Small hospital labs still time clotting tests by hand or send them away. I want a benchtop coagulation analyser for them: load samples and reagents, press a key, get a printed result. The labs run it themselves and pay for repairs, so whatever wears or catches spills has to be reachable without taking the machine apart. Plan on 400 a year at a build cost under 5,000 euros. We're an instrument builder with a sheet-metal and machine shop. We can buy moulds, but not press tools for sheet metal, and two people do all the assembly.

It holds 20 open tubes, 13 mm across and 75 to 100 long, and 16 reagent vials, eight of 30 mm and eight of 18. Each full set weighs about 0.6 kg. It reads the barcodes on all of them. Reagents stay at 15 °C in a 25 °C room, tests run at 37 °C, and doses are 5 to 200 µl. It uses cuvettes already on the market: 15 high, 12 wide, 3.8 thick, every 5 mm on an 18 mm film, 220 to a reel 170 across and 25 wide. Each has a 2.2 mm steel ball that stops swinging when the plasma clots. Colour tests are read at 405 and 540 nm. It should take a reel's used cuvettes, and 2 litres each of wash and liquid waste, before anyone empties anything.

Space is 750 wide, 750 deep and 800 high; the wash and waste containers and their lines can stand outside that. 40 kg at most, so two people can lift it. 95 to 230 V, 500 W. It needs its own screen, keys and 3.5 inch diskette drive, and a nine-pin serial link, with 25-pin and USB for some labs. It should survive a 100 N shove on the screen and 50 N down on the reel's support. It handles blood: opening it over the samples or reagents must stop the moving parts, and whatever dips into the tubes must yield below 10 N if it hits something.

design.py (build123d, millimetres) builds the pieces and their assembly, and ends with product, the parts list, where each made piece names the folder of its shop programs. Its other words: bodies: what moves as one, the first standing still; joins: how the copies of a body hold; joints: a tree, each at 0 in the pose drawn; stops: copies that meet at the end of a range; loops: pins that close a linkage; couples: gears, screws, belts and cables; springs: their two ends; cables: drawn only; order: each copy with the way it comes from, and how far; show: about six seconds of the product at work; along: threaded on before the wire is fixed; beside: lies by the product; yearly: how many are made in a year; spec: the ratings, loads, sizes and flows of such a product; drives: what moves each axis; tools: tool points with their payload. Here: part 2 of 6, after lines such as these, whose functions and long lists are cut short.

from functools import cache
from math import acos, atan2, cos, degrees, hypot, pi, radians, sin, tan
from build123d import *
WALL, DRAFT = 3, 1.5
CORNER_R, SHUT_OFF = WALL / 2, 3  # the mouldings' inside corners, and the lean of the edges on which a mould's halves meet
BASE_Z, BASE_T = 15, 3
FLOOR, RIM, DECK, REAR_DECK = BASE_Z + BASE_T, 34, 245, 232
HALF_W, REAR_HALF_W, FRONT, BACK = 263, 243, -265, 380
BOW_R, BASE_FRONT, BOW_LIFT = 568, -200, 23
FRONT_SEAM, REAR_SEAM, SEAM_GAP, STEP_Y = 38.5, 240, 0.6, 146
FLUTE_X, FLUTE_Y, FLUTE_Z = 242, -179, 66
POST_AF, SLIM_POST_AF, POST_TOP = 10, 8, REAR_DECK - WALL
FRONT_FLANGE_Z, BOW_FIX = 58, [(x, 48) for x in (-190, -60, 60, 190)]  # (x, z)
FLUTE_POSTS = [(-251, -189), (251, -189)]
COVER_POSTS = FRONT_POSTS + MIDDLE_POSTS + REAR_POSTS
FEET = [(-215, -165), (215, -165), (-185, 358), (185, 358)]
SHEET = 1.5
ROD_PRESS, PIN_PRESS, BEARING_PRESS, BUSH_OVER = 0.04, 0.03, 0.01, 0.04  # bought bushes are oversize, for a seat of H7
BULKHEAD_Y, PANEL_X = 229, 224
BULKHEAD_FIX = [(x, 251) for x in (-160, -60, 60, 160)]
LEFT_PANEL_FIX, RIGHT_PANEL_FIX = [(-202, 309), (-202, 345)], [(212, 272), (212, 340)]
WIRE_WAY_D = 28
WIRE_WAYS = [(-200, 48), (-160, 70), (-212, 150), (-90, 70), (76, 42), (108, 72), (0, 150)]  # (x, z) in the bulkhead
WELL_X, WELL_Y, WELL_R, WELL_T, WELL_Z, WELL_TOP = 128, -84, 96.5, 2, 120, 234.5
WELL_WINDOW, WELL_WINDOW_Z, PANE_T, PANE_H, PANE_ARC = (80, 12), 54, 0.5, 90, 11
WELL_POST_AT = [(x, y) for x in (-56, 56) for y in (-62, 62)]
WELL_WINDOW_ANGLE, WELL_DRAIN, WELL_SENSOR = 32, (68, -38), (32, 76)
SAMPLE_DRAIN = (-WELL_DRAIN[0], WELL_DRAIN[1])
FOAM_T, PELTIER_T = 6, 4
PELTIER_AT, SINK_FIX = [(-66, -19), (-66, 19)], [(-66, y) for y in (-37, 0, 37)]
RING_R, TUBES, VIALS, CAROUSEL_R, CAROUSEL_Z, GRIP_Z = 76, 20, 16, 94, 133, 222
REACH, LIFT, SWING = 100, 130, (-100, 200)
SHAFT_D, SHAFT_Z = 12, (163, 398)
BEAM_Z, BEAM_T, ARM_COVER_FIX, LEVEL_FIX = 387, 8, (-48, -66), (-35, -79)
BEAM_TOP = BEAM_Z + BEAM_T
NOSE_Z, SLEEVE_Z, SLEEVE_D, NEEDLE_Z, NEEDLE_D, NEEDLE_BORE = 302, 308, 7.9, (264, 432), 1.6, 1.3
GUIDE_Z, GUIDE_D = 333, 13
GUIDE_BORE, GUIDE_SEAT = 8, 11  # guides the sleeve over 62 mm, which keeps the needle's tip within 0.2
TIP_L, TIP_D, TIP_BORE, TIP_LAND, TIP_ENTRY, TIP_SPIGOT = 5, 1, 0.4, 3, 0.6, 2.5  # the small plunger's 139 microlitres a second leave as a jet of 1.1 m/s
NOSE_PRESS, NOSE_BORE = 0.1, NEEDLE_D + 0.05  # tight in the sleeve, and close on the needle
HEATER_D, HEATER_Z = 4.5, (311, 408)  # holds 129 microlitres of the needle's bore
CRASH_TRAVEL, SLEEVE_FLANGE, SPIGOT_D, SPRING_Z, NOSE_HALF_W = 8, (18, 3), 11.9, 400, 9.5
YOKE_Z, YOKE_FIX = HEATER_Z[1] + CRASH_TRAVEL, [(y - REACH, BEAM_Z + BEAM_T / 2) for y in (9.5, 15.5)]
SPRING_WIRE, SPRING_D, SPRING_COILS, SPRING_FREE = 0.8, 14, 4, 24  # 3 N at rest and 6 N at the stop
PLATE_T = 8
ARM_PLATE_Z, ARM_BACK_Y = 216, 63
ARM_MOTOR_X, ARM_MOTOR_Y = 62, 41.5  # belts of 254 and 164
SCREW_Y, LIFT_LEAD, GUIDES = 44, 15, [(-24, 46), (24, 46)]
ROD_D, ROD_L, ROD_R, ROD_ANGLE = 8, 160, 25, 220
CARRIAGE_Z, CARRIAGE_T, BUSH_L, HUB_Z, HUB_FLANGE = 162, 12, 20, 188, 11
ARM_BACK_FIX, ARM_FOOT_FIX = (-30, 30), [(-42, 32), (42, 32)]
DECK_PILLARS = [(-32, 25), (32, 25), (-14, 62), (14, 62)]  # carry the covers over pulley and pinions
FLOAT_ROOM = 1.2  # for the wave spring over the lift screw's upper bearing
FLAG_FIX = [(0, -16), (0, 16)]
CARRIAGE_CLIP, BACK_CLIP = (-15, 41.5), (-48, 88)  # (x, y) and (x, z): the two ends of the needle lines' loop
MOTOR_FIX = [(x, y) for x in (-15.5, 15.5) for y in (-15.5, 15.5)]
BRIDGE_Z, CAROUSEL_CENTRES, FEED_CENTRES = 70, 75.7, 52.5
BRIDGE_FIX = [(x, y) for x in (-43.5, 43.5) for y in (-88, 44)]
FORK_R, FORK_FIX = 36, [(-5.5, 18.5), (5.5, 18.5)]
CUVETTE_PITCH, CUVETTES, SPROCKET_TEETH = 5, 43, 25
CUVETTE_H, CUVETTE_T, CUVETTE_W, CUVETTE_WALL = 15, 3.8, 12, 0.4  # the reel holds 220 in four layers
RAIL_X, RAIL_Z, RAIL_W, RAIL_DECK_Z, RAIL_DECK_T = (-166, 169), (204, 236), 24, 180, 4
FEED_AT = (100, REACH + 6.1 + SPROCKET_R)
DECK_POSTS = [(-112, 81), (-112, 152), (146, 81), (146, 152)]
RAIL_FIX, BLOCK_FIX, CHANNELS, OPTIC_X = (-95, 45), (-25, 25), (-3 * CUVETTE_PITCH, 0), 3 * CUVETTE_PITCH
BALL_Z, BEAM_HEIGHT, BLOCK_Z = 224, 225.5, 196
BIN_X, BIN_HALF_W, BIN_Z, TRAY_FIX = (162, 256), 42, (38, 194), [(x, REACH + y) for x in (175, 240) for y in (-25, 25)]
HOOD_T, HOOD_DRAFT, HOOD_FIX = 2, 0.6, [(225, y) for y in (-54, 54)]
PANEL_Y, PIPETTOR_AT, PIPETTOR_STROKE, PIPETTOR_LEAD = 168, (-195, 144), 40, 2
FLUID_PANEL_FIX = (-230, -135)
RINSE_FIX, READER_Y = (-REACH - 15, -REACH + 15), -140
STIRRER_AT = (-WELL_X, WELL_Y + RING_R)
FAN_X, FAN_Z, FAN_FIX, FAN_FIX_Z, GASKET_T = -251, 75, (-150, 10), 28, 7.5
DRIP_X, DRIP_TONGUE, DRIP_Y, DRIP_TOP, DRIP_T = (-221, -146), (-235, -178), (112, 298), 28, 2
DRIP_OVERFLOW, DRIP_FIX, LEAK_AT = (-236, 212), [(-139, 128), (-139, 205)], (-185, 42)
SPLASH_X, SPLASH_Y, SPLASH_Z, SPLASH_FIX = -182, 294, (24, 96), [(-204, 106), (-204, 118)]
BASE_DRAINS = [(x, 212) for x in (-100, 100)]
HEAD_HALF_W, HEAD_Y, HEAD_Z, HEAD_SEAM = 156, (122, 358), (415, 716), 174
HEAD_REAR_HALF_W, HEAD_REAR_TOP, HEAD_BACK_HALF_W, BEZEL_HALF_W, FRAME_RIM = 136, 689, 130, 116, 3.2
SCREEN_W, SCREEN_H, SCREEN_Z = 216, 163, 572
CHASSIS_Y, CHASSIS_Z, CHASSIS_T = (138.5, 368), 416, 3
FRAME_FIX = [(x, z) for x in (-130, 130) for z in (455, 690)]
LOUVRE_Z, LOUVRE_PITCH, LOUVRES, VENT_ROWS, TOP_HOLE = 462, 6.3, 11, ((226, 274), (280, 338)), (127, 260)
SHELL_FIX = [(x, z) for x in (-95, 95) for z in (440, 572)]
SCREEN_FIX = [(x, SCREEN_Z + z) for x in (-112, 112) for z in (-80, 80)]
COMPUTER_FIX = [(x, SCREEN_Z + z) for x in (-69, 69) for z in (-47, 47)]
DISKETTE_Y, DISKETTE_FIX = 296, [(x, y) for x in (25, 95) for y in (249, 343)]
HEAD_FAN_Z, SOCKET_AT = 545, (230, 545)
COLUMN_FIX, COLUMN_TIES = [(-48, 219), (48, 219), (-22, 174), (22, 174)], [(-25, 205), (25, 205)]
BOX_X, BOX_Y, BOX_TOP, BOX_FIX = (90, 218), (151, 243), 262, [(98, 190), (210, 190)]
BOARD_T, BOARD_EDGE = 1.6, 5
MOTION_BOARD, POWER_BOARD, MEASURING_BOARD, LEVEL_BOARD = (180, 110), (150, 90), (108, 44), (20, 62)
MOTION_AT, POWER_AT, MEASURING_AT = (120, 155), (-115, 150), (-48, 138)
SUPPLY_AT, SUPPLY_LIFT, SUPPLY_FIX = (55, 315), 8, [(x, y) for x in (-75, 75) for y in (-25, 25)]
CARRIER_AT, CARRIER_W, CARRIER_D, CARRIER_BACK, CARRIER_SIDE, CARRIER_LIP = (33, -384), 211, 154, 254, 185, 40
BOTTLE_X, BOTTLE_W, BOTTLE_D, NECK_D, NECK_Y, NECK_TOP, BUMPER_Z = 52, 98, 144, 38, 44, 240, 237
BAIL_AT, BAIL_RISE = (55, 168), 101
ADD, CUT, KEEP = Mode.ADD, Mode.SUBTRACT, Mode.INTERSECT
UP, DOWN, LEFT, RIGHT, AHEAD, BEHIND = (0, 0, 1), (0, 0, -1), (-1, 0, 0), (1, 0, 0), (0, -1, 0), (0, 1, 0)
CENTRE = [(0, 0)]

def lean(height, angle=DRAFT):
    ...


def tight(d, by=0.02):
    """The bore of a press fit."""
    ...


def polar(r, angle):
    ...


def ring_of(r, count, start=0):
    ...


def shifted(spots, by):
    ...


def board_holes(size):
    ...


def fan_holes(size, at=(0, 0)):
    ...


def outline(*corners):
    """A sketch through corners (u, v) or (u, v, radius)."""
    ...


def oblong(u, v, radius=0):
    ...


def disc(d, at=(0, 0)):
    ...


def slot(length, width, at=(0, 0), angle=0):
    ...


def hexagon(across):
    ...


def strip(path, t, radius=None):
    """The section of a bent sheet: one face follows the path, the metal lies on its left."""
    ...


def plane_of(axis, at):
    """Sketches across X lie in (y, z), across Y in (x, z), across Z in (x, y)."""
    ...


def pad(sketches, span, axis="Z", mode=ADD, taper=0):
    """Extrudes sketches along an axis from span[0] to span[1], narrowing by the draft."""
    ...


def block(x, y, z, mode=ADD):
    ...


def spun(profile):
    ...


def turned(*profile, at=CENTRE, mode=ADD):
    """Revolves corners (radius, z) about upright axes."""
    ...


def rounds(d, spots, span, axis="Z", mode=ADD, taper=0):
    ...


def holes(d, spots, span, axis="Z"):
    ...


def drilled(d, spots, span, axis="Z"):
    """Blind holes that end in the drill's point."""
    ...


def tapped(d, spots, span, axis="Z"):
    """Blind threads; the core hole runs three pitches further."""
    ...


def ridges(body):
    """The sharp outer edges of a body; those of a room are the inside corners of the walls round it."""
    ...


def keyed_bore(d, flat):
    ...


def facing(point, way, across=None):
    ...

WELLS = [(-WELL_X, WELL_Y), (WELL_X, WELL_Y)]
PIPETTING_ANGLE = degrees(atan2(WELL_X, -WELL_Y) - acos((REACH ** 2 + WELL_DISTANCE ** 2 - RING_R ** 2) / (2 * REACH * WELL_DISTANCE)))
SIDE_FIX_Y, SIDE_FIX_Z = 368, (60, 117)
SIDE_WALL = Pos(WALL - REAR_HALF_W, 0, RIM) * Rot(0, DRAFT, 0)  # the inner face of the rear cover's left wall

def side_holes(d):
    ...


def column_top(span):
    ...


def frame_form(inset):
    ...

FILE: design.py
def chassis_notch():
    y = CHASSIS_Y[0] - 2
    return outline((-140, y), (140, y), (140 + lean(180 - y, SHUT_OFF), 180), (-140 - lean(180 - y, SHUT_OFF), 180))


def make_head_frame():
    with BuildPart() as frame:
        add(frame_form(0))
        add(frame_form(FRAME_RIM), mode=CUT)
        pad(oblong((-SCREEN_W / 2 - 1, SCREEN_W / 2 + 1), (SCREEN_Z - SCREEN_H / 2 - 1, SCREEN_Z + SCREEN_H / 2 + 1), 2), (120, 130), "Y", CUT)
        pad(chassis_notch(), (HEAD_Z[0] - 5, HEAD_Z[0] + 6), mode=CUT)
        rounds(6.6, FRAME_FIX, (HEAD_Y[0] + 3, CHASSIS_Y[0]), "Y", taper=1)
        holes(2.3, FRAME_FIX, (CHASSIS_Y[0] - 10, CHASSIS_Y[0]), "Y")
    return frame.part


def make_bezel():
    with BuildPart() as bezel:
        pad(oblong((-BEZEL_HALF_W, BEZEL_HALF_W), (HEAD_Z[0] + 1 - SCREEN_Z, HEAD_Z[1] - 1 - SCREEN_Z), 1), (0, 2))
        pad(oblong((-SCREEN_W / 2, SCREEN_W / 2), (-SCREEN_H / 2, SCREEN_H / 2), 1), (0, 2), mode=CUT)
    return bezel.part


@cache
def shell_form(inset):
    front, rear = HEAD_SEAM + SEAM_GAP, HEAD_Y[1] - inset
    sections = ((front, HEAD_HALF_W - 1 - inset, HEAD_Z[1] - 1 - inset), (rear, HEAD_REAR_HALF_W - inset * 0.9, HEAD_REAR_TOP - inset * 0.85))
    with BuildPart() as form:
        loft([plane_of("Y", y) * oblong((-x, x), (390 - inset, z)) for y, x, z in sections], ruled=True)
        fillet([e for e in form.edges() if e.center().Z > 680 and abs(e.center().X) > 100], 5 - inset)
        pad(oblong((inset - HEAD_BACK_HALF_W, HEAD_BACK_HALF_W - inset), (392 - inset, 678 - inset), 6 - inset), (rear, CHASSIS_Y[1] + WALL - inset), "Y", taper=3)
        if inset:
            fillet([e for e in ridges(form.part) if e.center().Y > rear - 1 and e.center().Z > 400], CORNER_R)
        else:
            fillet(form.faces().filter_by(Plane.XZ).sort_by(Axis.Y)[1].inner_wires()[0].edges(), CORNER_R)
    return form.part


def under_shell(angle=0.7):
    """The side view of all that lies under a line through the back wall's lower edge."""
    y = CHASSIS_Y[1]
    z = HEAD_Z[0] + lean(y - 170, 0.7)
    return outline((170, 370), (380, 370), (380, z + lean(380 - y, angle)), (170, z - lean(y - 170, angle)))


def make_head_shell():
    back = (CHASSIS_Y[1] - 1, CHASSIS_Y[1] + WALL + 1)
    with BuildPart() as shell:
        add(shell_form(0))
        add(shell_form(WALL), mode=CUT)
        pad(under_shell(), (-170, 170), "X", CUT)
        slant = (HEAD_HALF_W - 1 - HEAD_REAR_HALF_W) / (HEAD_Y[1] - HEAD_SEAM)
        skin = lambda y: HEAD_HALF_W - 1 - slant * (y - HEAD_SEAM)
        for side in (-1, 1):  # louvres: grooves in front, open behind
            louvre = outline(*[(side * x, y) for x, y in ((160, 170), (skin(170) - 1, 170), (skin(256) - 1, 256), (128, 256), (128, 351), (skin(351) - 1, 351), (skin(362) - 1, 362), (160, 362))])
            for z in (LOUVRE_Z + LOUVRE_PITCH * k for k in range(LOUVRES)):
                pad(louvre, (z, z + 3), mode=CUT)
        pad([oblong((x - 1.75, x + 1.75), row) for x in range(-98, 99, 7) for row in VENT_ROWS], (680, 720), mode=CUT)
        holes(5, [TOP_HOLE], (690, 720))
        block((125, 160), (DISKETTE_Y - 52, DISKETTE_Y + 52), (410, 445), CUT)
        holes(tight(12, 0.08), [SOCKET_AT], (135, 160), "X")
        pad([slot(50, 4, (x, HEAD_FAN_Z), 90) for x in range(-16, 17, 8)], back, "Y", CUT)
        holes(3.4, SHELL_FIX + fan_holes(60, (0, HEAD_FAN_Z)), back, "Y")
    return shell.part


def make_head_chassis():
    (front, rear), z, t = CHASSIS_Y, CHASSIS_Z, CHASSIS_T
    with BuildPart() as chassis:
        pad(strip([(front, 705), (front, z), (rear, z), (rear, 582)], t), (-150, 150), "X")
        half = [(138, 130), (138, 177), (150, 177), (131.5, 352), (110, 352), (110, 370)]
        pad(outline(*half, *[(-x, y) for x, y in half[::-1]]), (400, 720), mode=KEEP)
        column_top((z, z + t))
        holes(3.4, DISKETTE_FIX, (z, z + t))
        holes(3.4, FRAME_FIX + SCREEN_FIX, (front, front + t), "Y")
        holes(4.2, COMPUTER_FIX, (front, front + t), "Y")
        pad(slot(50, 16, (0, SCREEN_Z + 68)), (front, front + t), "Y", CUT)
        holes(3, SHELL_FIX, (rear - t, rear), "Y")
        holes(56, [(0, HEAD_FAN_Z)], (rear - t, rear), "Y")
        holes(10, COMPUTER_FIX[::2], (rear - t, rear), "Y")  # for the screwdriver
        holes(3, fan_holes(60, (0, HEAD_FAN_Z)), (rear - t, rear), "Y")
    return chassis.part


BOX_PORTS = {"printer": (141, 251), "usb": (190, 249)}  # (x, z) of the sockets


def make_interface_case():
    """The box lies loose on the deck, in front of the printer."""
    (x0, x1), (y0, y1), t = BOX_X, BOX_Y, SHEET
    with BuildPart() as case:
        pad(strip([(y1, REAR_DECK), (y1, BOX_TOP), (y0, BOX_TOP), (y0, REAR_DECK)], t), (x0 + 3.2, x1 - 3.2), "X")
        pad(strip([(x1, REAR_DECK), (x1, BOX_TOP), (x0, BOX_TOP), (x0, REAR_DECK)], t), (y0 + 3.2, y1 - 3.2), "Y")
        pad(Pos(*BOX_PORTS["printer"]) * oblong((-20.5, 20.5), (-5, 5), 2), (y0, y1), "Y", CUT)
        holes(3.4, shifted([(-23.5, 0), (23.5, 0)], BOX_PORTS["printer"]), (y0, y1), "Y")
        pad([Pos(*BOX_PORTS["usb"]) * oblong((x - 3.5, x + 3.5), (-7, 7)) for x in (-6, 6)], (y0, y0 + t), "Y", CUT)
        holes(3.4, shifted([(-17, 0), (17, 0)], BOX_PORTS["usb"]), (y0, y0 + t), "Y")
        holes(4.2, BOX_FIX, (BOX_TOP - t, BOX_TOP))
    return case.part


BOX_FLOOR_Z = BOX_TOP - 25 - SHEET


def make_interface_floor():
    with BuildPart() as floor:
        pad(oblong((BOX_X[0] + 2, BOX_X[1] - 2), (BOX_Y[0] + 2, BOX_Y[1] - 2), 2), (0, SHEET))
        holes(3.4, BOX_FIX, (0, SHEET))
    return floor.part


# ---------------------------------------------------------------- bottle carrier

def make_carrier():
    x, y, t = CARRIER_W / 2, CARRIER_D / 2, SHEET
    with BuildPart() as carrier:
        with BuildPart():  # back, floor and lip
            pad(strip([(-y, CARRIER_LIP), (-y, 0), (y, 0), (y, CARRIER_BACK)], t), (5 - x, x - 5), "X")
            pad(outline((5 - x, -1), (x - 5, -1), (x - 5, CARRIER_BACK, 14), (5 - x, CARRIER_BACK, 14)), (-y, y), "Y", KEEP)
        with BuildPart():  # sides
            pad(strip([(x, -y), (x, y), (-x, y), (-x, -y)], t), (0, CARRIER_SIDE))
            pad(outline((-y, 0), (y - 6, 0), (y - 6, 5), (y + 1, 5), (y + 1, CARRIER_SIDE), (y - 42, CARRIER_SIDE, 8), (-y, CARRIER_LIP)), (-x, x), "X", KEEP)
            holes(3.4, CARRIER_FIX, (-x, x), "X")
        with BuildPart():  # the lip's tabs, to which the sides are screwed
            pad(strip([(-TAB_X, 18 - y), (-TAB_X, -y), (TAB_X, -y), (TAB_X, 18 - y)], t), (5, CARRIER_LIP))
            holes(4.2, CARRIER_FIX, (-x, x), "X")
        holes(5.4, [BAIL_AT], (-x, x), "X")
        holes(3.4, DIVIDER_REAR, (y - t, y), "Y")
        holes(3.4, DIVIDER_FRONT, (-y, t - y), "Y")
    return carrier.part


CARRIER_FIX, TAB_X = [(10 - CARRIER_D / 2, z) for z in (15, 29)], CARRIER_W / 2 - SHEET - 0.4
DIVIDER_REAR, DIVIDER_FRONT = [(7.5, 40), (7.5, 235)], [(7.5, 14), (7.5, 30)]


def make_divider():
    y, t = CARRIER_D / 2 - SHEET, SHEET
    with BuildPart() as divider:
        pad(strip([(13, y), (-t / 2, y), (-t / 2, -y), (13, -y)], t), (4, 287))
        pad(outline((-y - 1, 4), (y + 1, 4), (y + 1, 246), (y - 4, 246), (y - 4, 260, 6), (48, 260, 4), (40, 287, 10), (4 - y, 287, 12), (4 - y, CARRIER_LIP - 2), (-y - 1, CARRIER_LIP - 2)), (-5, 20), "X", KEEP)
        pad(oblong((-62, 28), (244, 273), 9), (-5, 5), "X", CUT)
        holes(4.2, DIVIDER_REAR, (y - t, y), "Y")
        holes(4.2, DIVIDER_FRONT, (-y, t - y), "Y")
    return divider.part


BAIL_D, BAIL_BEND, BAIL_FLAT = 4, 12, 16


def make_bail():
    """A wire guard over the caps; its origin lies between the two eyes."""
    x = CARRIER_W / 2 + BAIL_D / 2
    with BuildPart() as bail:
        with BuildLine(Plane.XZ) as path:
            FilletPolyline((-x, BAIL_FLAT - 6 + 1.2 * BAIL_D), (-x, BAIL_RISE), (x, BAIL_RISE), (x, BAIL_FLAT - 6 + 1.2 * BAIL_D), radius=BAIL_BEND)
        sweep(Plane(path.line @ 0, z_dir=UP) * disc(BAIL_D), path.line)
        for side in (-x, x):
            flat = oblong((side - 0.2 * BAIL_D, side + 0.2 * BAIL_D), (-0.98 * BAIL_D, 0.98 * BAIL_D))
            pad(flat, (-6, BAIL_FLAT - 6))
            loft([Pos(0, 0, BAIL_FLAT - 6) * flat, Pos(0, 0, BAIL_FLAT - 6 + 1.2 * BAIL_D) * disc(BAIL_D, (side, 0))])
        holes(4.2, CENTRE, (-x - 2, x + 2), "X")
    return bail.part


CAP_PORTS, CAP_PROBE, CAP_VENT = [(0, -10), (0, -0.5)], (10, -4), (-10, -4)
CAP_BORE, CAP_SEAL_T = NECK_D + 0.8, 3  # slides over the thread of a 38 mm neck
CAP_Z = SHEET + NECK_TOP + CAP_SEAL_T - 1  # the bail squeezes the sponge seal by a third
CAP_PIPS = [(x, BAIL_AT[0] - NECK_Y) for x in (-15, 15)]
CAP_BLOCK = ((-23, 23), (6, 25))


def make_bottle_cap():
    """Drops over the neck; the bail swings onto its two pips and holds it down at dead centre."""
    top = BAIL_AT[1] + BAIL_RISE - BAIL_D / 2 - CAP_Z
    plan = outline((-23, -23, 22), (23, -23, 22), (23, 25, 4), (-23, 25, 4))
    with BuildPart() as cap:
        pad(plan, (-18, 12))
        pad(plan & oblong(*CAP_BLOCK), (12, top - 3))
        rounds(5, CAP_PIPS, (top - 3, top))
        turned((0, 0), (CAP_BORE / 2, 0), (CAP_BORE / 2, -17), (CAP_BORE / 2 + 1, -18), (0, -18), mode=CUT)
        holes(5, CAP_PORTS + [CAP_PROBE], (0, 12))
        holes(2, [CAP_VENT], (0, 12))
    return cap.part


# ---------------------------------------------------------------- chassis

def base_nuts():
    """Where screws from above hold sheet parts on the base."""
    return {"bulkhead": BULKHEAD_FIX, "panels": LEFT_PANEL_FIX + RIGHT_PANEL_FIX, "drip tray": DRIP_FIX, "bin guard": shifted(HOOD_FIX, (0, REACH)),
            "bridges": [spot for well in WELLS for spot in shifted(BRIDGE_FIX, well)],
            "brackets": [(-26, READER_Y + 14), (26, READER_Y + 14)] + shifted([(-8, 29), (8, 29)], STIRRER_AT)}


def base_bolts():
    """Where M4 screws come up through the base."""
    return {"posts": FLUTE_POSTS, "arm": ARM_FOOT_FIX, "fluid panel": [(x, PANEL_Y + PLATE_T / 2) for x in FLUID_PANEL_FIX], "supply": shifted(SUPPLY_FIX, SUPPLY_AT)}


ARM_BACK_BOLTS = [(x, ARM_BACK_Y + PLATE_T / 2) for x in ARM_BACK_FIX]
POST_STUDS = COVER_POSTS + DECK_POSTS + [spot for well in WELLS for spot in shifted(WELL_POST_AT, well)]  # the hexagon posts screw on from above


def make_base():
    x, rear_x, back, span, bend = HALF_W - 1, REAR_HALF_W - 1, BACK - 2, (BASE_Z, FLOOR), 2 * BASE_T + 0.5
    across = lambda half: strip([(-half, RIM), (-half, BASE_Z), (half, BASE_Z), (half, RIM)], BASE_T)
    with BuildPart() as base:
        pad(across(x), (BASE_FRONT + 4.5, REAR_SEAM - 2), "Y")
        pad(across(rear_x), (REAR_SEAM + 2, back - bend), "Y")
        block((bend - rear_x - BASE_T, rear_x - bend + BASE_T), (BASE_FRONT, BASE_FRONT + bend), span, CUT)  # bend reliefs
        pad(strip([(BASE_FRONT, FRONT_FLANGE_Z), (BASE_FRONT, BASE_Z), (back, BASE_Z), (back, RIM)], BASE_T), (bend - rear_x, rear_x - bend), "X")
        holes(5.4, FEET + [spot for spots in base_nuts().values() for spot in spots], span)
        holes(4.5, ARM_BACK_BOLTS + [spot for spots in base_bolts().values() for spot in spots if spot not in FLUTE_POSTS], span)
        holes(4.3, FLUTE_POSTS, span)  # near the bends, so drilled after folding
        holes(6.6, COLUMN_FIX, span)
        holes(3.4, TRAY_FIX, span)
        holes(13, [DRIP_OVERFLOW], span)
        holes(8, BASE_DRAINS, span)
        holes(3.4, [(y, FAN_FIX_Z) for y in FAN_FIX], (-x, BASE_T - x), "X")
        holes(4, POST_STUDS + [EARTH_AT], span)
        holes(3, BOW_FIX, (BASE_FRONT, BASE_FRONT + BASE_T), "Y")
    return base.part


def make_bow_floor():
    """Closes the cabinet under the front cover's bow."""
    y, z = BASE_FRONT + BASE_T, FRONT_FLANGE_Z + SHEET
    with BuildPart() as floor:
        pad(strip([(FRONT, z), (y, z), (y, z - 20)], SHEET), (-230, 230), "X")
        pad(disc(2 * BOW_R - 11, (0, FRONT + BOW_R)), (0, z + SHEET), mode=KEEP)
        holes(3.4, BOW_FIX, (y, y + SHEET), "Y")
    return floor.part


EARTH_AT = (190, 285)


def make_post(top=POST_TOP, across=POST_AF):
    with BuildPart() as post:
        pad(hexagon(across), (0, top - FLOOR))
        tapped(4, CENTRE, (0, 11))
        tapped(4, CENTRE, (top - FLOOR, top - FLOOR - 10))
    return post.part


def make_flute_post():
    return make_post(FLUTE_Z - WALL, SLIM_POST_AF)


def make_deck_post():
    return make_post(RAIL_DECK_Z - RAIL_DECK_T)


def make_well_post():
    """Stainless: it earths the well as the level detector's counter-electrode, and passes little heat."""
    return make_post(WELL_Z, SLIM_POST_AF)


def make_bulkhead():
    y, span = BULKHEAD_Y, (BULKHEAD_Y, BULKHEAD_Y + SHEET)
    with BuildPart() as bulkhead:
        pad(strip([(y + 16, 225), (y, 225), (y, FLOOR), (y + 29, FLOOR)], SHEET), (-232, 232), "X")
        block((-240, DRIP_TONGUE[1] + 1), (y - 1, y + 30), (FLOOR - 1, DRIP_TOP + 0.5), CUT)  # the drip tray passes here
        block((194, 240), (y - 1, y + 30), (FLOOR - 1, FLOOR + 6), CUT)
        holes(WIRE_WAY_D, WIRE_WAYS, span, "Y")
        holes(4.2, shifted(board_holes(MOTION_BOARD), MOTION_AT) + shifted(board_holes(POWER_BOARD), POWER_AT) + SPLASH_FIX, span, "Y")
        holes(4.5, COLUMN_TIES, span, "Y")
        holes(4.5, BULKHEAD_FIX, (FLOOR, FLOOR + SHEET))
    return bulkhead.part


COUPLINGS, LEVEL_SOCKET, READER_SOCKET, PANEL_FAN = [(264, 50), (284, 50), (264, 76), (284, 76)], (346, 72), (346, 118), (316, 66)  # (y, z)


def make_connector_panel():
    x, span, rear = -PANEL_X, (-PANEL_X, SHEET - PANEL_X), 362
    with BuildPart() as panel:
        pad(strip([(x - 12, 148), (x, 148), (x, FLOOR), (x + 28, FLOOR)], SHEET), (250, rear - 4), "Y")
        block((x - 1, x + 30), (249, DRIP_Y[1] + 2), (FLOOR - 1, DRIP_TOP + 0.5), CUT)  # the drip tray passes here
        # the rear flange ends in a tab that leans with the cover's wall
        with BuildPart():
            pad(strip([(x - 8, rear), (x, rear), (x, 300)], SHEET), (38, 143))
            add(SIDE_WALL * extrude(strip([(0, SIDE_FIX_Y + 3.5), (0, rear), (9, rear)], SHEET), 120, mode=Mode.PRIVATE))
            pad(outline((300, 38), (BACK - 5, 38), (BACK - 10, 143), (300, 143)), (x - 30, x + 5), "X", KEEP)
        side_holes(2.3)
        holes(8.2, COUPLINGS, span, "X")
        holes(12.2, [LEVEL_SOCKET], span, "X")
        pad(Pos(*READER_SOCKET) * oblong((-5, 5), (-9.5, 9.5), 2), span, "X", CUT)  # D-sub 9
        holes(3.4, shifted([(0, -12.5), (0, 12.5)], READER_SOCKET), span, "X")
        pad([slot(26, 2.6, (PANEL_FAN[0] + 4.8 * (k - 2.5), PANEL_FAN[1]), 90) for k in range(6)], span, "X", CUT)
        holes(3.4, fan_holes(40, PANEL_FAN), span, "X")
        holes(4.5, LEFT_PANEL_FIX, (FLOOR, FLOOR + SHEET))
    return panel.part


def drip_outline(inset):
    (x0, x1), (t0, t1), (front, rear), r = DRIP_X, DRIP_TONGUE, DRIP_Y, 4
    near, far, left = PANEL_Y + PLATE_T + 1, BULKHEAD_Y - 2, -248
    plan = outline(*[(x, y, r) for x, y in ((x0, front), (x1, front), (x1, far), (t1, far), (t1, rear), (t0, rear), (t0, far), (left, far), (left, near), (x0, near))])
    return offset(plan, -inset, mode=Mode.PRIVATE) if inset else plan


def make_drip_tray():
    """Lies under pipettor, valves, pumps and couplings; it overflows through the base, far from the supply."""
    with BuildPart() as tray:
        pad(drip_outline(0), (FLOOR, DRIP_TOP), taper=1)
        pad([slot(20, 13, (x - 3.5, y)) for x, y in DRIP_FIX], (FLOOR, FLOOR + DRIP_T))
        pad(drip_outline(DRIP_T - 0.3), (DRIP_TOP, FLOOR + DRIP_T), mode=CUT, taper=1)
        rounds(12, [DRIP_OVERFLOW], (FLOOR, DRIP_TOP - 3), taper=1)
        rounds(12, [DRIP_OVERFLOW], (FLOOR, BASE_Z - 3), taper=1)
        rounds(8.4, [DRIP_OVERFLOW], (DRIP_TOP - 3, BASE_Z - 3), mode=CUT, taper=1)
        holes(4.5, DRIP_FIX, (FLOOR, FLOOR + DRIP_T))
    return tray.part


def make_splash_guard():
    """Stands between the couplings and the electrics, and drips into the tray."""
    x, y, (low, top), left, front, t = SPLASH_X, SPLASH_Y, SPLASH_Z, SHEET + 0.5 - PANEL_X, BULKHEAD_Y + SHEET, SHEET
    tab = SPLASH_FIX[0][0]
    with BuildPart() as guard:
        pad(strip([(x, front + 5), (x, y), (left, y)], t), (low, top - 2 * t - 0.2))
        pad(strip([(x, low), (x, top), (left, top)], t), (front + 5, y - 2 * t - 0.2), "Y")
        pad(strip([(front, SPLASH_FIX[1][1] + 6), (front, top - t), (front + 6, top - t)], t), (tab - 10, tab + 10), "X")
        holes(3.4, SPLASH_FIX, (front, front + t), "Y")
    return guard.part


INLET_AT, HOST_AT, OUTLET_AT = (292, 95), (295, 55), (338, 60)  # (y, z)


def make_mains_panel():
    x, span = PANEL_X, (PANEL_X - SHEET, PANEL_X)
    with BuildPart() as panel:
        pad(strip([(x - 19, FLOOR), (x, FLOOR), (x, 140), (x + 12, 140)], SHEET), (254, 358), "Y")
        pad(Pos(*INLET_AT) * oblong((-24, 24), (-14, 14), 2), span, "X", CUT)  # IEC 60320 C14 module
        holes(3.4, shifted([(-30, 0), (30, 0)], INLET_AT), span, "X")
        pad(Pos(*HOST_AT) * oblong((-9.5, 9.5), (-5, 5), 2), span, "X", CUT)  # D-sub 9
        holes(3.4, shifted([(-12.5, 0), (12.5, 0)], HOST_AT), span, "X")
        holes(12.2, [OUTLET_AT], span, "X")
        holes(4.5, RIGHT_PANEL_FIX, (FLOOR, FLOOR + SHEET))
    return panel.part


def make_board(size, fixings=None):
    with BuildPart() as board:
        pad(oblong((-size[0] / 2, size[0] / 2), (-size[1] / 2, size[1] / 2)), (0, BOARD_T))
        holes(3.2, fixings or board_holes(size), (0, BOARD_T))
    return board.part


def make_motion_board():
    return make_board(MOTION_BOARD)


def make_power_board():
    return make_board(POWER_BOARD)


def make_measuring_board():
    return make_board(MEASURING_BOARD)


LEVEL_Y = sum(LEVEL_FIX) / 2


def make_level_board():
    return make_board(LEVEL_BOARD, [(0, y - LEVEL_Y) for y in LEVEL_FIX])


# ---------------------------------------------------------------- spindle drives of both carousels and the feed

HOUSING_FIX = ring_of(21, 3, 90)
SPINDLE_Z, FLAT = (-32.5, 46.5), 5


def motor_holes(at, span, angle):
    """The pilot's hole and four slots along which the belt is tightened."""
    pad(slot(25, 22.5, at, angle), span, mode=CUT)
    pad([slot(5.4, 3.4, spot, angle) for spot in shifted(MOTOR_FIX, at)], span, mode=CUT)


def make_drive_bridge():
    foot, span = FLOOR - BRIDGE_Z, (-BASE_T, 0)
    with BuildPart() as bridge:
        pad(strip([(-49.5, foot), (-29, foot), (-29, -BASE_T), (29, -BASE_T), (29, foot), (49.5, foot)], BASE_T), (-102, 60), "Y")
        holes(34.3, CENTRE, span)
        holes(3, HOUSING_FIX + shifted(FORK_FIX, (0, FORK_R)), span)
        motor_holes((0, -CAROUSEL_CENTRES), span, 90)
        holes(4.5, BRIDGE_FIX, (foot, foot + BASE_T))
    return bridge.part


def make_spindle_housing():
    with BuildPart() as housing:
        turned((12, -25), (16.5, -25), (17, -24.5), (17, 0), (25, 0), (25, 3), (14.5, 3), (tight(28) / 2, 2.5), (tight(28) / 2, -23), (12, -23))
        holes(3.4, HOUSING_FIX, (0, 3))
    return housing.part


def make_spindle():
    low, top = SPINDLE_Z
    with BuildPart() as spindle:
        turned((0, low), (5.5, low), (6.005, low + 0.5), (6.005, 3), (8, 3), (8, 7), (5.99, 7), (5.99, top - 0.5), (5.5, top), (0, top))
        block((FLAT, 7), (-7, 7), (7, top), CUT)
        tapped(5, CENTRE, (low, low + 12))
        tapped(5, CENTRE, (top, top - 12))
    return spindle.part


def make_tube(outer, bore, length):
    with BuildPart() as tube:
        turned((bore / 2, 0), (outer / 2, 0), (outer / 2, length), (bore / 2, length))
    return tube.part


def make_spacer():
    return make_tube(16, 12.1, 10)


def make_index_disc(count):
    with BuildPart() as index:
        pad(disc(2 * (FORK_R + 7)), (0, 1))
        pad(keyed_bore(12.2, FLAT + 0.1), (0, 1), mode=CUT)
        widths = [4] + [2] * (count - 1)  # the wide slot is home
        pad([Rot(0, 0, 360 * k / count) * oblong((-w / 2, w / 2), (FORK_R, FORK_R + 8)) for k, w in enumerate(widths)], (0, 1), mode=CUT)
    return index.part


def make_index_disc_16():
    return make_index_disc(VIALS)


def make_index_disc_20():
    return make_index_disc(TUBES)


def make_index_disc_25():
    return make_index_disc(SPROCKET_TEETH)


CONE, HUB_BORE, HUB_NOSE = ((15, 0), (11, 15)), 23, 42
# Each carousel fits its own pin only. One that rests on the pin stands 22 high, and the lid cannot shut until it is turned and drops.
REAGENT_PIN, SAMPLE_PIN, DRIVE_PIN_L = (-24, 0), (20, 0), 28


def make_carousel_hub():
    """z = 0 is the face that the carousel stands on."""
    stem = BRIDGE_Z + 24 - CAROUSEL_Z
    seat = stem + HUB_BORE
    with BuildPart() as hub:
        turned((0, stem), (10, stem), (10, -6), (28, -6), (28, 0), *CONE, (CONE[1][0], HUB_NOSE - 4), (8, HUB_NOSE), (0, HUB_NOSE))
        holes(12.05, CENTRE, (stem, seat))
        holes(5.5, CENTRE, (seat, 0))
        holes(10.5, CENTRE, (seat + 4, HUB_NOSE))
        holes(tight(4), [REAGENT_PIN, SAMPLE_PIN], (-6, 0))
        holes(3, [(0, stem + 8)], (0, 10), "X")
    return hub.part


def make_well_collar():
    """A lip under the hub that keeps condensate from the bearings."""
    with BuildPart() as collar:
        turned((11, 0), (14.5, 0), (14.95, 0.5), (14.95, WELL_T), (18, WELL_T), (18, 6), (11, 6))
    return collar.part


def well_cup():
    r, top = WELL_R, WELL_TOP - WELL_Z
    turned((15, 0), (r + WELL_T, 0, 4 + WELL_T), (r + WELL_T, top), (r, top), (r, WELL_T, 4), (15, WELL_T))
    holes(4.5, WELL_POST_AT, (0, WELL_T))


def well_window(angle):
    """The barcode reader sees the labels through it."""
    extrude(Rot(0, 0, angle) * (Plane.YZ.offset(85) * slot(*WELL_WINDOW, (0, WELL_WINDOW_Z), 90)), 20, mode=CUT)


def make_reagent_well():
    with BuildPart() as well:
        well_cup()
        well_window(-WELL_WINDOW_ANGLE)
        holes(3.4, SINK_FIX, (0, WELL_T))
        holes(5, [WELL_DRAIN], (0, WELL_T))
    return well.part


def make_sample_well():
    with BuildPart() as well:
        well_cup()
        well_window(180 + WELL_WINDOW_ANGLE)
        holes(5, [SAMPLE_DRAIN], (0, WELL_T))
    return well.part


def make_well_pane():
    """A clear film over the window."""
    with BuildPart() as pane:
        r = WELL_R + WELL_T
        revolve(Rot(0, 0, -PANE_ARC / 2) * (Plane.XZ * oblong((r, r + PANE_T), (0, PANE_H))), Axis.Z, PANE_ARC)
    return pane.part


FOAM_H, FOAM_GAP = 108, 14


def make_wall_foam():
    with BuildPart() as foam:
        r = WELL_R + WELL_T
        revolve(Rot(0, 0, FOAM_GAP / 2) * (Plane.XZ * oblong((r, r + FOAM_T), (0, FOAM_H))), Axis.Z, 360 - FOAM_GAP)
    return foam.part


def make_floor_foam():
    with BuildPart() as foam:
        pad(disc(2 * (WELL_R + WELL_T + FOAM_T)), (0, PELTIER_T))
        holes(32, CENTRE, (0, PELTIER_T))
        holes(10, WELL_POST_AT + [WELL_DRAIN], (0, PELTIER_T))
        holes(STIRRER_D + 4, [(0, RING_R)], (0, PELTIER_T))
        block((SINK_FIX[0][0] - 3, SINK_FIX[0][0] + 3), (SINK_FIX[0][1] - 3, SINK_FIX[2][1] + 3), (0, PELTIER_T), CUT)
        holes(11, [WELL_SENSOR], (0, PELTIER_T))
        pad([Pos(*spot) * oblong((-15.1, 15.1), (-15.1, 15.1)) for spot in PELTIER_AT], (0, PELTIER_T), mode=CUT)
        block((-110, SINK_FIX[1][0] + 4), (-11, 11), (0, PELTIER_T), CUT)  # way for the coolers' leads
    return foam.part


# 0.19 m2 of fins, about 0.27 K/W: the coolers' 85 W warm the sink by 23 K. The fan draws cabinet air through it and out by the left grille.
SINK_X, SINK_BASE, SINK_H, FINS, FIN_T, FIN_PITCH = (-97, -45), 10, 76, 28, 0.8, 3
SINK_HALF_W = ((FINS - 1) * FIN_PITCH + FIN_T) / 2


def make_heat_sink():
    """z = 0 is the face that the coolers lie on."""
    with BuildPart() as sink:
        block(SINK_X, (-SINK_HALF_W, SINK_HALF_W), (-SINK_BASE, 0))
        pad([oblong(SINK_X, (y, y + FIN_T)) for y in (FIN_PITCH * k - SINK_HALF_W for k in range(FINS))], (-SINK_H, -SINK_BASE))
        tapped(3, SINK_FIX, (0, -6.5))
    return sink.part


def make_sink_skirt():
    """Closes the channels along the fins' tips."""
    with BuildPart() as skirt:
        pad(oblong(SINK_X, (-SINK_HALF_W, SINK_HALF_W), 1), (0, PANE_T))
    return skirt.part


def make_fan_gasket():
    """Seals the fan's outlet to the grille."""
    with BuildPart() as gasket:
        pad(oblong((-51, 51), (-51, 51), 4) - oblong((-42, 42), (-42, 42), 3), (0, GASKET_T))
    return gasket.part


def make_fan_plate():
    """Lies in (y, z) about the fan's middle."""
    with BuildPart() as plate:
        low, (a, b) = 22 - FAN_Z, (y - WELL_Y for y in FAN_FIX)
        pad(outline((a - 7, low, 2), (b + 7, low, 2), (b + 7, low + 16, 4), (51, low + 16, 4), (51, 51, 4), (-51, 51, 4), (-51, low + 16, 4), (a - 7, low + 16, 4)), (0, SHEET))
        holes(76, CENTRE, (0, SHEET))
        holes(5.2, fan_holes(80), (0, SHEET))
        holes(4.2, [(a, FAN_FIX_Z - FAN_Z), (b, FAN_FIX_Z - FAN_Z)], (0, SHEET))
    return plate.part


STIRRER_Z, STIRRER_FIX, STIRRER_MAGNETS = 104, [(-8.5, 0), (8.5, 0)], [(0, -10), (0, 10)]
STIRRER_D, STIRRER_H, STIRRER_GAP = 36, 11, 4  # the magnets pass 1 mm under the well, and give 9 mT at the stir bar

def make_stirrer_bracket():
    with BuildPart() as bracket:
        pad(strip([(-13, STIRRER_Z), (16, STIRRER_Z), (16, FLOOR), (36, FLOOR)], SHEET), (-15, 15), "X")
        holes(7.2, CENTRE, (STIRRER_Z, STIRRER_Z + SHEET))
        holes(3.4, STIRRER_FIX, (STIRRER_Z, STIRRER_Z + SHEET))
        holes(4.5, [(-8, 29), (8, 29)], (FLOOR, FLOOR + SHEET))
    return bracket.part


def make_stirrer_rotor():
    """One magnet has its north pole up, the other its south."""
    with BuildPart() as rotor:
        rounds(STIRRER_D, CENTRE, (0, STIRRER_H))
        holes(4.05, CENTRE, (0, STIRRER_H))
        holes(12.1, STIRRER_MAGNETS, (STIRRER_H - 6, STIRRER_H))
        holes(3, [(0, 4)], (0, STIRRER_D / 2), "X")
    return rotor.part


def carousel_body(tower, pin):
    """Floor, centring cone and the tower that carries the grip."""
    (r0, _), (r1, high), top = *CONE, GRIP_Z - CAROUSEL_Z
    turned((r0 + 0.1, 0), (CAROUSEL_R, 0), (CAROUSEL_R, 3), (tower + 1, 3, 1), (tower, top), (tower - 2, top), (tower - 3, 3, 1),
           (r0 + 2, 3, CORNER_R), (r1 + 2.7, high), (r1 + 0.1, high))
    pad(slot(5.2, 4.2, pin), (0, 3 + CORNER_R), mode=CUT)


def pockets(spots, bore, height):
    """Sleeves with a slit toward the barcode reader."""
    r, wall, draft = bore / 2, 2.2, lean(height - 3, 0.55)
    turned((r - wall, 2), (r + 2 * wall, 2), (r + 2 * wall, 3), (r + wall, 3, wall / 2), (r + wall - draft, height), (r + draft, height), (r, 3, wall / 2), (r - wall, 3), at=spots)
    turned((CAROUSEL_R, 0), (CAROUSEL_R + 5, 0), (CAROUSEL_R + 5, 5), (CAROUSEL_R, 5), mode=CUT)
    slit = outline((-2.5, 8), (2.5, 8), (3.2, height + 1), (-3.2, height + 1))
    for x, y in spots:
        extrude(Pos(x, y) * Rot(0, 0, degrees(atan2(y, x))) * (Plane.YZ * slit), bore / 2 + 3, mode=CUT)


def first_pocket(side):
    """The direction of the pocket that stands under the needle's circle."""
    x, y = polar(REACH, PIPETTING_ANGLE - 90)
    return degrees(atan2(y - WELL_Y, side * (x - WELL_X)))


SAMPLE_TOWER, REAGENT_TOWER = 38, 53


def make_sample_carousel():
    with BuildPart() as carousel:
        carousel_body(SAMPLE_TOWER, SAMPLE_PIN)
        pockets(ring_of(RING_R, TUBES, first_pocket(1)), 13.2, 64)  # 13 mm tubes
    return carousel.part


def make_reagent_carousel():
    with BuildPart() as carousel:
        carousel_body(REAGENT_TOWER, REAGENT_PIN)
        spots = ring_of(RING_R, VIALS, first_pocket(-1))
        pockets(spots[::2], 30.3, 28)  # 30 mm vials
        pockets(spots[1::2], 18.3, 28)  # 18 mm vials
    return carousel.part


def make_sample_grip():
    return make_tube(2 * SAMPLE_TOWER + 2, 2 * SAMPLE_TOWER - 12, 4)


def make_reagent_grip():
    return make_tube(2 * REAGENT_TOWER + 2, 2 * REAGENT_TOWER - 12, 4)


READER_FIX, READER_FOOT = [(-12, 200), (12, 200)], -56
RINSE_FLANGE, RINSE_SEAT = 8, [(-15, 0), (15, 0)]
RINSE_SEAT_Z = DECK - WALL - RINSE_FLANGE


def make_reader_bracket():
    """Carries the barcode reader in front, and the rinse well on its top flange."""
    top = (RINSE_SEAT_Z - BASE_T, RINSE_SEAT_Z)
    with BuildPart() as bracket:
        pad(strip([(20 - REACH, top[1]), (READER_Y, top[1]), (READER_Y, FLOOR), (READER_Y + 22, FLOOR)], BASE_T), (-33, 33), "X")
        half = [(34, 0), (34, 40), (20, 54), (20, DECK)]
        pad(outline(*half, *[(-x, z) for x, z in half[::-1]]), (READER_Y, 0), "Y", KEEP)
        holes(3.4, READER_FIX, (READER_Y, READER_Y + BASE_T), "Y")
        holes(4.5, base_nuts()["brackets"][:2], (FLOOR, FLOOR + BASE_T))
        holes(20.4, [(0, -REACH)], top)
        holes(3.4, shifted(RINSE_SEAT, (0, -REACH)), top)
    return bracket.part


RINSE_DEPTH, RINSE_INLET = 122, -50


def make_rinse_well():
    """Hangs in its bracket, and bears the deck at z = 0."""
    with BuildPart() as well:
        turned((0, 0), (20, 0), (20, -RINSE_FLANGE), (10, -RINSE_FLANGE), (10, -RINSE_DEPTH), (0, -RINSE_DEPTH))
        drilled(14, CENTRE, (0, -38))
        drilled(10, CENTRE, (0, 10 - RINSE_DEPTH))
        holes(5, CENTRE, (-RINSE_DEPTH, 10 - RINSE_DEPTH))
        holes(5, [(0, RINSE_INLET)], (0, 10), "Y")
        holes(3, RINSE_SEAT + [(0, y + REACH) for y in RINSE_FIX], (-RINSE_FLANGE, 0))
    return well.part


# ---------------------------------------------------------------- arm

ROD_AT, SWING_FIX, NUT_FIX = polar(ROD_R, ROD_ANGLE), ring_of(22.5, 3, 90), [(-8, 0), (8, 0)]
ARM_MOTORS = [(ARM_MOTOR_X, ARM_MOTOR_Y), (-ARM_MOTOR_X, ARM_MOTOR_Y)]
SWING_FORK_Y = -29
FLOAT_SEAT = 16.02  # the lift screw's upper bearing slides in it; the lower one locates the screw
SWING_PILOT = 2  # so far the upper swing bearing enters the arm plate, which it centres on


def make_arm_foot():
    with BuildPart() as foot:
        pad(oblong((-50, 50), (26, ARM_BACK_Y), 2), (0, PLATE_T))
        holes(tight(8, ROD_PRESS), GUIDES, (0, PLATE_T))
        holes(tight(16, BEARING_PRESS), [(0, SCREW_Y)], (3, PLATE_T))
        holes(12, [(0, SCREW_Y)], (0, 3))
        holes(4, ARM_FOOT_FIX, (0, PLATE_T))
    return foot.part


LIFT_FORK = (-35, CARRIAGE_Z)  # (x, z)


def make_arm_back():
    with BuildPart() as back:
        pad(oblong((-60, 60), (FLOOR, ARM_PLATE_Z)), (0, PLATE_T), "Y")
        pad(oblong((-36, 36), (50, 140), 10), (0, PLATE_T), "Y", CUT)
        spots = [(x, PLATE_T / 2) for x in ARM_BACK_FIX]
        tapped(4, spots, (FLOOR, FLOOR + 10))
        tapped(4, spots, (ARM_PLATE_Z, ARM_PLATE_Z - 10))
        holes(3, [(LIFT_FORK[0] - v, LIFT_FORK[1] + u) for u, v in FORK_FIX] + [BACK_CLIP], (0, PLATE_T), "Y")
    return back.part


def make_arm_plate():
    span = (0, PLATE_T)
    with BuildPart() as plate:
        half = [(12, -54, 3), (12, -27, 6), (29, -14, 10), (29, 18, 8), (86, 18, 4), (86, ARM_BACK_Y + PLATE_T, 4)]
        pad(outline(*half, *[(-x, y, r) for x, y, r in half[::-1]]), span)
        holes(29, CENTRE, span)
        holes(32.01, CENTRE, (0, SWING_PILOT))
        holes(3, SWING_FIX + DECK_PILLARS + [(u, SWING_FORK_Y - v) for u, v in FORK_FIX], span)
        holes(8.02, GUIDES, span)
        holes(FLOAT_SEAT, [(0, SCREW_Y)], (0, 5 + FLOAT_ROOM))
        holes(12, [(0, SCREW_Y)], span)
        holes(4.5, ARM_BACK_BOLTS, span)
        for spot in ARM_MOTORS:
            motor_holes(spot, span, 0)
    return plate.part


def make_swing_housing():
    """Hangs under the arm plate, which retains its two bearings."""
    seat = SWING_PILOT - 14
    with BuildPart() as housing:
        turned((14.5, seat - 2), (18.5, seat - 2), (19, seat - 1.5), (19, -4), (26.5, -4), (26.5, 0), (16.4, 0), (tight(32) / 2, -0.4), (tight(32) / 2, seat), (14.5, seat))
        holes(3.4, SWING_FIX, (-4, 0))
    return housing.part


SWING_DISC_Z, HUB_TOP, HUB_FLAT = 229.5, 240.5, 9.2


def make_swing_hub():
    seat, top = ARM_PLATE_Z + SWING_PILOT - 14 - HUB_Z, HUB_TOP - HUB_Z
    with BuildPart() as hub:
        turned((0, 0), (ROD_R + 7, 0), (ROD_R + 7, HUB_FLANGE), (11.5, HUB_FLANGE), (11.5, seat), (10.005, seat), (10.005, top - 0.5), (9.5, top), (0, top))
        holes(14, CENTRE, (0, top))
        block((HUB_FLAT, 11), (-11, 11), (SWING_DISC_Z - HUB_Z, top), CUT)
        holes(tight(ROD_D, ROD_PRESS), [ROD_AT], (0, HUB_FLANGE))
    return hub.part


def make_hub_sleeve():
    return make_tube(23, 20.1, SWING_DISC_Z - ARM_PLATE_Z - SWING_PILOT)


def make_swing_disc():
    """Screwed to the pulley. Open on one side of home and closed on the other, so the fork tells which way home lies."""
    with BuildPart() as flag:
        pad(disc(69), (0, 1))
        pad(keyed_bore(20.2, HUB_FLAT + 0.1), (0, 1), mode=CUT)
        holes(3.4, FLAG_FIX, (0, 1))
        pad(outline((0, 0), (0, -50), (50, -50), polar(50, -75 - SWING[0])) - disc(-2 * SWING_FORK_Y), (0, 1), mode=CUT)
    return flag.part


def rod_slot():
    return slot(ROD_D + 1.5, ROD_D + 0.05, (ROD_R, 0))


def make_torque_block():
    """Lies along +x from the shaft to the torque rod, which floats in a radial slot and passes torque only."""
    with BuildPart() as arm:
        pad(oblong((-12, ROD_R + 8), (-10, 10), 9), (0, 10))
        holes(SHAFT_D + 0.05, CENTRE, (0, 10))
        pad(rod_slot(), (0, 10), mode=CUT)
        holes(4, [(0, 5)], (-12, 0), "X")
    return arm.part


SHAFT_BEARING_Z = 4.5  # in the carriage
RING_GROOVE_D, RING_GROOVE = 22, (SHAFT_BEARING_Z + 5, SHAFT_BEARING_Z + 6.1)


def make_carriage():
    span, fin = (0, CARRIAGE_T), ARM_BACK_Y - 7
    with BuildPart() as carriage:
        with BuildSketch() as plan:
            Circle(14.5)
            add(outline((-6, 0), (6, 0), (6, 33, 5), (33, 33, 6), (33, fin + 1, 4), (-40, fin + 1), (-40, fin - 1), (-31, fin - 1, 3.1), (-31, 33, 6), (-6, 33, 5)))
            fillet([v for v in plan.vertices() if abs(hypot(v.X, v.Y) - 14.5) < 0.01 and v.Y > 10], 5)
        extrude(amount=CARRIAGE_T)
        holes(tight(21, BEARING_PRESS), CENTRE, (SHAFT_BEARING_Z, CARRIAGE_T))
        holes(RING_GROOVE_D, CENTRE, RING_GROOVE)
        holes(18.5, CENTRE, span)
        holes(11, GUIDES, span)
        holes(10.3, [(0, SCREW_Y)], span)
        holes(3, shifted(NUT_FIX, (0, SCREW_Y)) + [CARRIAGE_CLIP], span)
    return carriage.part


CLIP_Z, TORQUE_Z = CARRIAGE_Z + SHAFT_BEARING_Z - 1, CARRIAGE_Z + CARRIAGE_T + 1
SEAT_D, SEATS = 3.6, [(ROD_ANGLE - 180, TORQUE_Z + 5), (90, BEAM_Z + BEAM_T / 2)]  # (angle, z): two cone points clock torque block and beam
SHAFT_SEATS = [Rot(0, 0, angle) * facing((SHAFT_D / 2, 0, z), RIGHT) for angle, z in SEATS]


def make_arm_shaft():
    low, top = SHAFT_Z
    r = SHAFT_D / 2
    with BuildPart() as shaft:
        turned((4, low + 0.8), (4.8, low), (r - 0.5, low), (r, low + 0.5), (r, CLIP_Z - 0.1), (5.75, CLIP_Z - 0.1), (5.75, CLIP_Z + 1), (r, CLIP_Z + 1),
               (r, top - 0.5), (r - 0.5, top), (4.8, top), (4, top - 0.8))
        seat = spun([(0, 0), (SEAT_D / 2, 0), (1, 1 - SEAT_D / 2), (1, -3), (0, -3)])
        add([place * seat for place in SHAFT_SEATS], mode=CUT)
    return shaft.part


CLAMP_Y = -11


def beam_slit():
    return slot(24, 2.2, (0, -12), 90)


def make_arm_beam():
    span = (0, BEAM_T)
    with BuildPart() as beam:
        half = [(10, 12, 7.5), (10, -27, 3), (4, -27, 2.9), (4, 21 - REACH, 2.5), (NOSE_HALF_W, 21 - REACH, 2.4), (NOSE_HALF_W, -REACH - NOSE_HALF_W, 9)]
        pad(outline(*half, *[(-x, y, r) for x, y, r in half[::-1]]), span)
        holes(SHAFT_D + 0.03, CENTRE, span)
        pad(beam_slit(), span, mode=CUT)
        holes(GUIDE_SEAT, [(0, -REACH)], span)
        holes(3, [(0, y) for y in LEVEL_FIX], span)
        holes(4, [(0, BEAM_T / 2)], (0, 12), "Y")
        tapped(3, shifted(YOKE_FIX, (0, -BEAM_Z)), (NOSE_HALF_W, NOSE_HALF_W - 7), "X")
        holes(3.4, [(y, BEAM_T / 2) for y in ARM_COVER_FIX], (-4, 4), "X")
        holes(3.4, [(CLAMP_Y, BEAM_T / 2)], (0, 10), "X")
        holes(3, [(CLAMP_Y, BEAM_T / 2)], (-10, 0), "X")
    return beam.part


def make_needle_guide():
    """Pressed into the beam from below, up to its shoulder."""
    r, bore, seat, top = GUIDE_D / 2, GUIDE_BORE / 2, (GUIDE_SEAT + ROD_PRESS) / 2, BEAM_TOP - 0.2
    with BuildPart() as guide:
        turned((bore, GUIDE_Z), (bore + 0.6, GUIDE_Z), (r, GUIDE_Z + 5), (r, BEAM_Z), (seat, BEAM_Z), (seat, top - 0.4), (seat - 0.4, top), (bore + 0.4, top), (bore, top - 0.4))
    return guide.part


def make_needle_sleeve():
    """Slides in its guide, and a spring holds its flange down on the beam: a needle that strikes something gives way."""
    r, bore, flange = SLEEVE_D / 2, HEATER_D / 2, BEAM_TOP + SLEEVE_FLANGE[1]
    with BuildPart() as sleeve:
        turned((bore, SLEEVE_Z), (r, SLEEVE_Z), (r, BEAM_TOP), (SLEEVE_FLANGE[0] / 2, BEAM_TOP), (SLEEVE_FLANGE[0] / 2, flange),
               (SPIGOT_D / 2, flange), (SPIGOT_D / 2, HEATER_Z[1] - 0.5), (SPIGOT_D / 2 - 0.5, HEATER_Z[1]), (bore, HEATER_Z[1]))
    return sleeve.part


def make_needle_nose():
    """Closes the sleeve and sheds the wash, which doesn't wet PTFE; the heater's glue seals the needle behind it."""
    bore, plug = NOSE_BORE / 2, (HEATER_D + NOSE_PRESS) / 2
    with BuildPart() as nose:
        turned((bore, NOSE_Z), (1.5, NOSE_Z), (SLEEVE_D / 2, SLEEVE_Z), (plug, SLEEVE_Z), (plug, HEATER_Z[0] - 0.3), (plug - 0.3, HEATER_Z[0]), (bore, HEATER_Z[0]))
    return nose.part


def make_needle_spring():
    return make_tube(SPRING_D, SPRING_D - 2 * SPRING_WIRE, YOKE_Z - SPRING_Z)


def make_needle_yoke():
    """The spring's upper seat, and the stop of the sleeve."""
    x, front, rear = NOSE_HALF_W, -REACH - 7.5, -REACH + 7.5
    with BuildPart() as yoke:
        pad(strip([(-8, YOKE_Z), (x, YOKE_Z), (x, BEAM_Z)], 1), (front, 19 - REACH), "Y")
        pad(outline((front, BEAM_Z), (19 - REACH, BEAM_Z), (19 - REACH, BEAM_TOP), (rear, BEAM_TOP, 2), (rear, YOKE_Z + 2), (front, YOKE_Z + 2)), (-10, 12), "X", KEEP)
        holes(6, [(0, -REACH)], (YOKE_Z, YOKE_Z + 1))
        holes(3.2, YOKE_FIX, (x, x + 1), "X")
    return yoke.part


def make_needle():
    return make_tube(NEEDLE_D, NEEDLE_BORE, NEEDLE_Z[1] - NEEDLE_Z[0] - TIP_L)


def make_needle_tip():
    bore, entry, spigot, top = TIP_BORE / 2, TIP_ENTRY / 2, NEEDLE_BORE / 2 - 0.02, TIP_L + TIP_SPIGOT
    with BuildPart() as tip:
        turned((bore, 0), (TIP_D / 2, 0), (NEEDLE_D / 2, TIP_L - 1), (NEEDLE_D / 2, TIP_L), (spigot, TIP_L), (spigot, top),
               (entry, top), (entry, TIP_LAND), (bore, TIP_LAND - (entry - bore) / tan(radians(59))))
    return tip.part


# ---------------------------------------------------------------- cuvette rail

FEED_MOTOR = (FEED_AT[0] - FEED_CENTRES, FEED_AT[1])
SENSE_COILS = [(x, y) for x in CHANNELS for y in (-3.5, 3.5)]
RAIL_SLOT, SLOT_Z, SPROCKET_Z = 12.6, RAIL_Z[1] - CUVETTE_H - 0.5, RAIL_DECK_Z + 44


def make_rail_deck():
    span = (-RAIL_DECK_T, 0)
    with BuildPart() as deck:
        pad(oblong((-120, 158), (73, 162), 4), span)
        holes(34.3, [FEED_AT], span)
        holes(3, shifted([(y, -x) for x, y in HOUSING_FIX + shifted(FORK_FIX, (0, FORK_R))], FEED_AT), span)
        holes(3, shifted(board_holes(MEASURING_BOARD), MEASURING_AT), span)
        motor_holes(FEED_MOTOR, span, 0)
        holes(4.5, DECK_POSTS + [(x, REACH) for x in RAIL_FIX], span)
        pad(slot(60, 24, (-8, REACH)), span, mode=CUT)
    return deck.part


def make_rail_spacer():
    return make_tube(12, 4.5, RAIL_Z[0] - RAIL_DECK_Z)


STRIP_GUIDE_FIX, BLOCK_HALF_L, BLOCK_TOP = [(x, 226) for x in (-135, -50, 50, 150)], 30, BALL_Z + 7


def coil_window(inset=0):
    return oblong((CHANNELS[0] - 5 + inset, CHANNELS[1] + 5 - inset), (inset - 9, 9 - inset), 3.2 - inset)
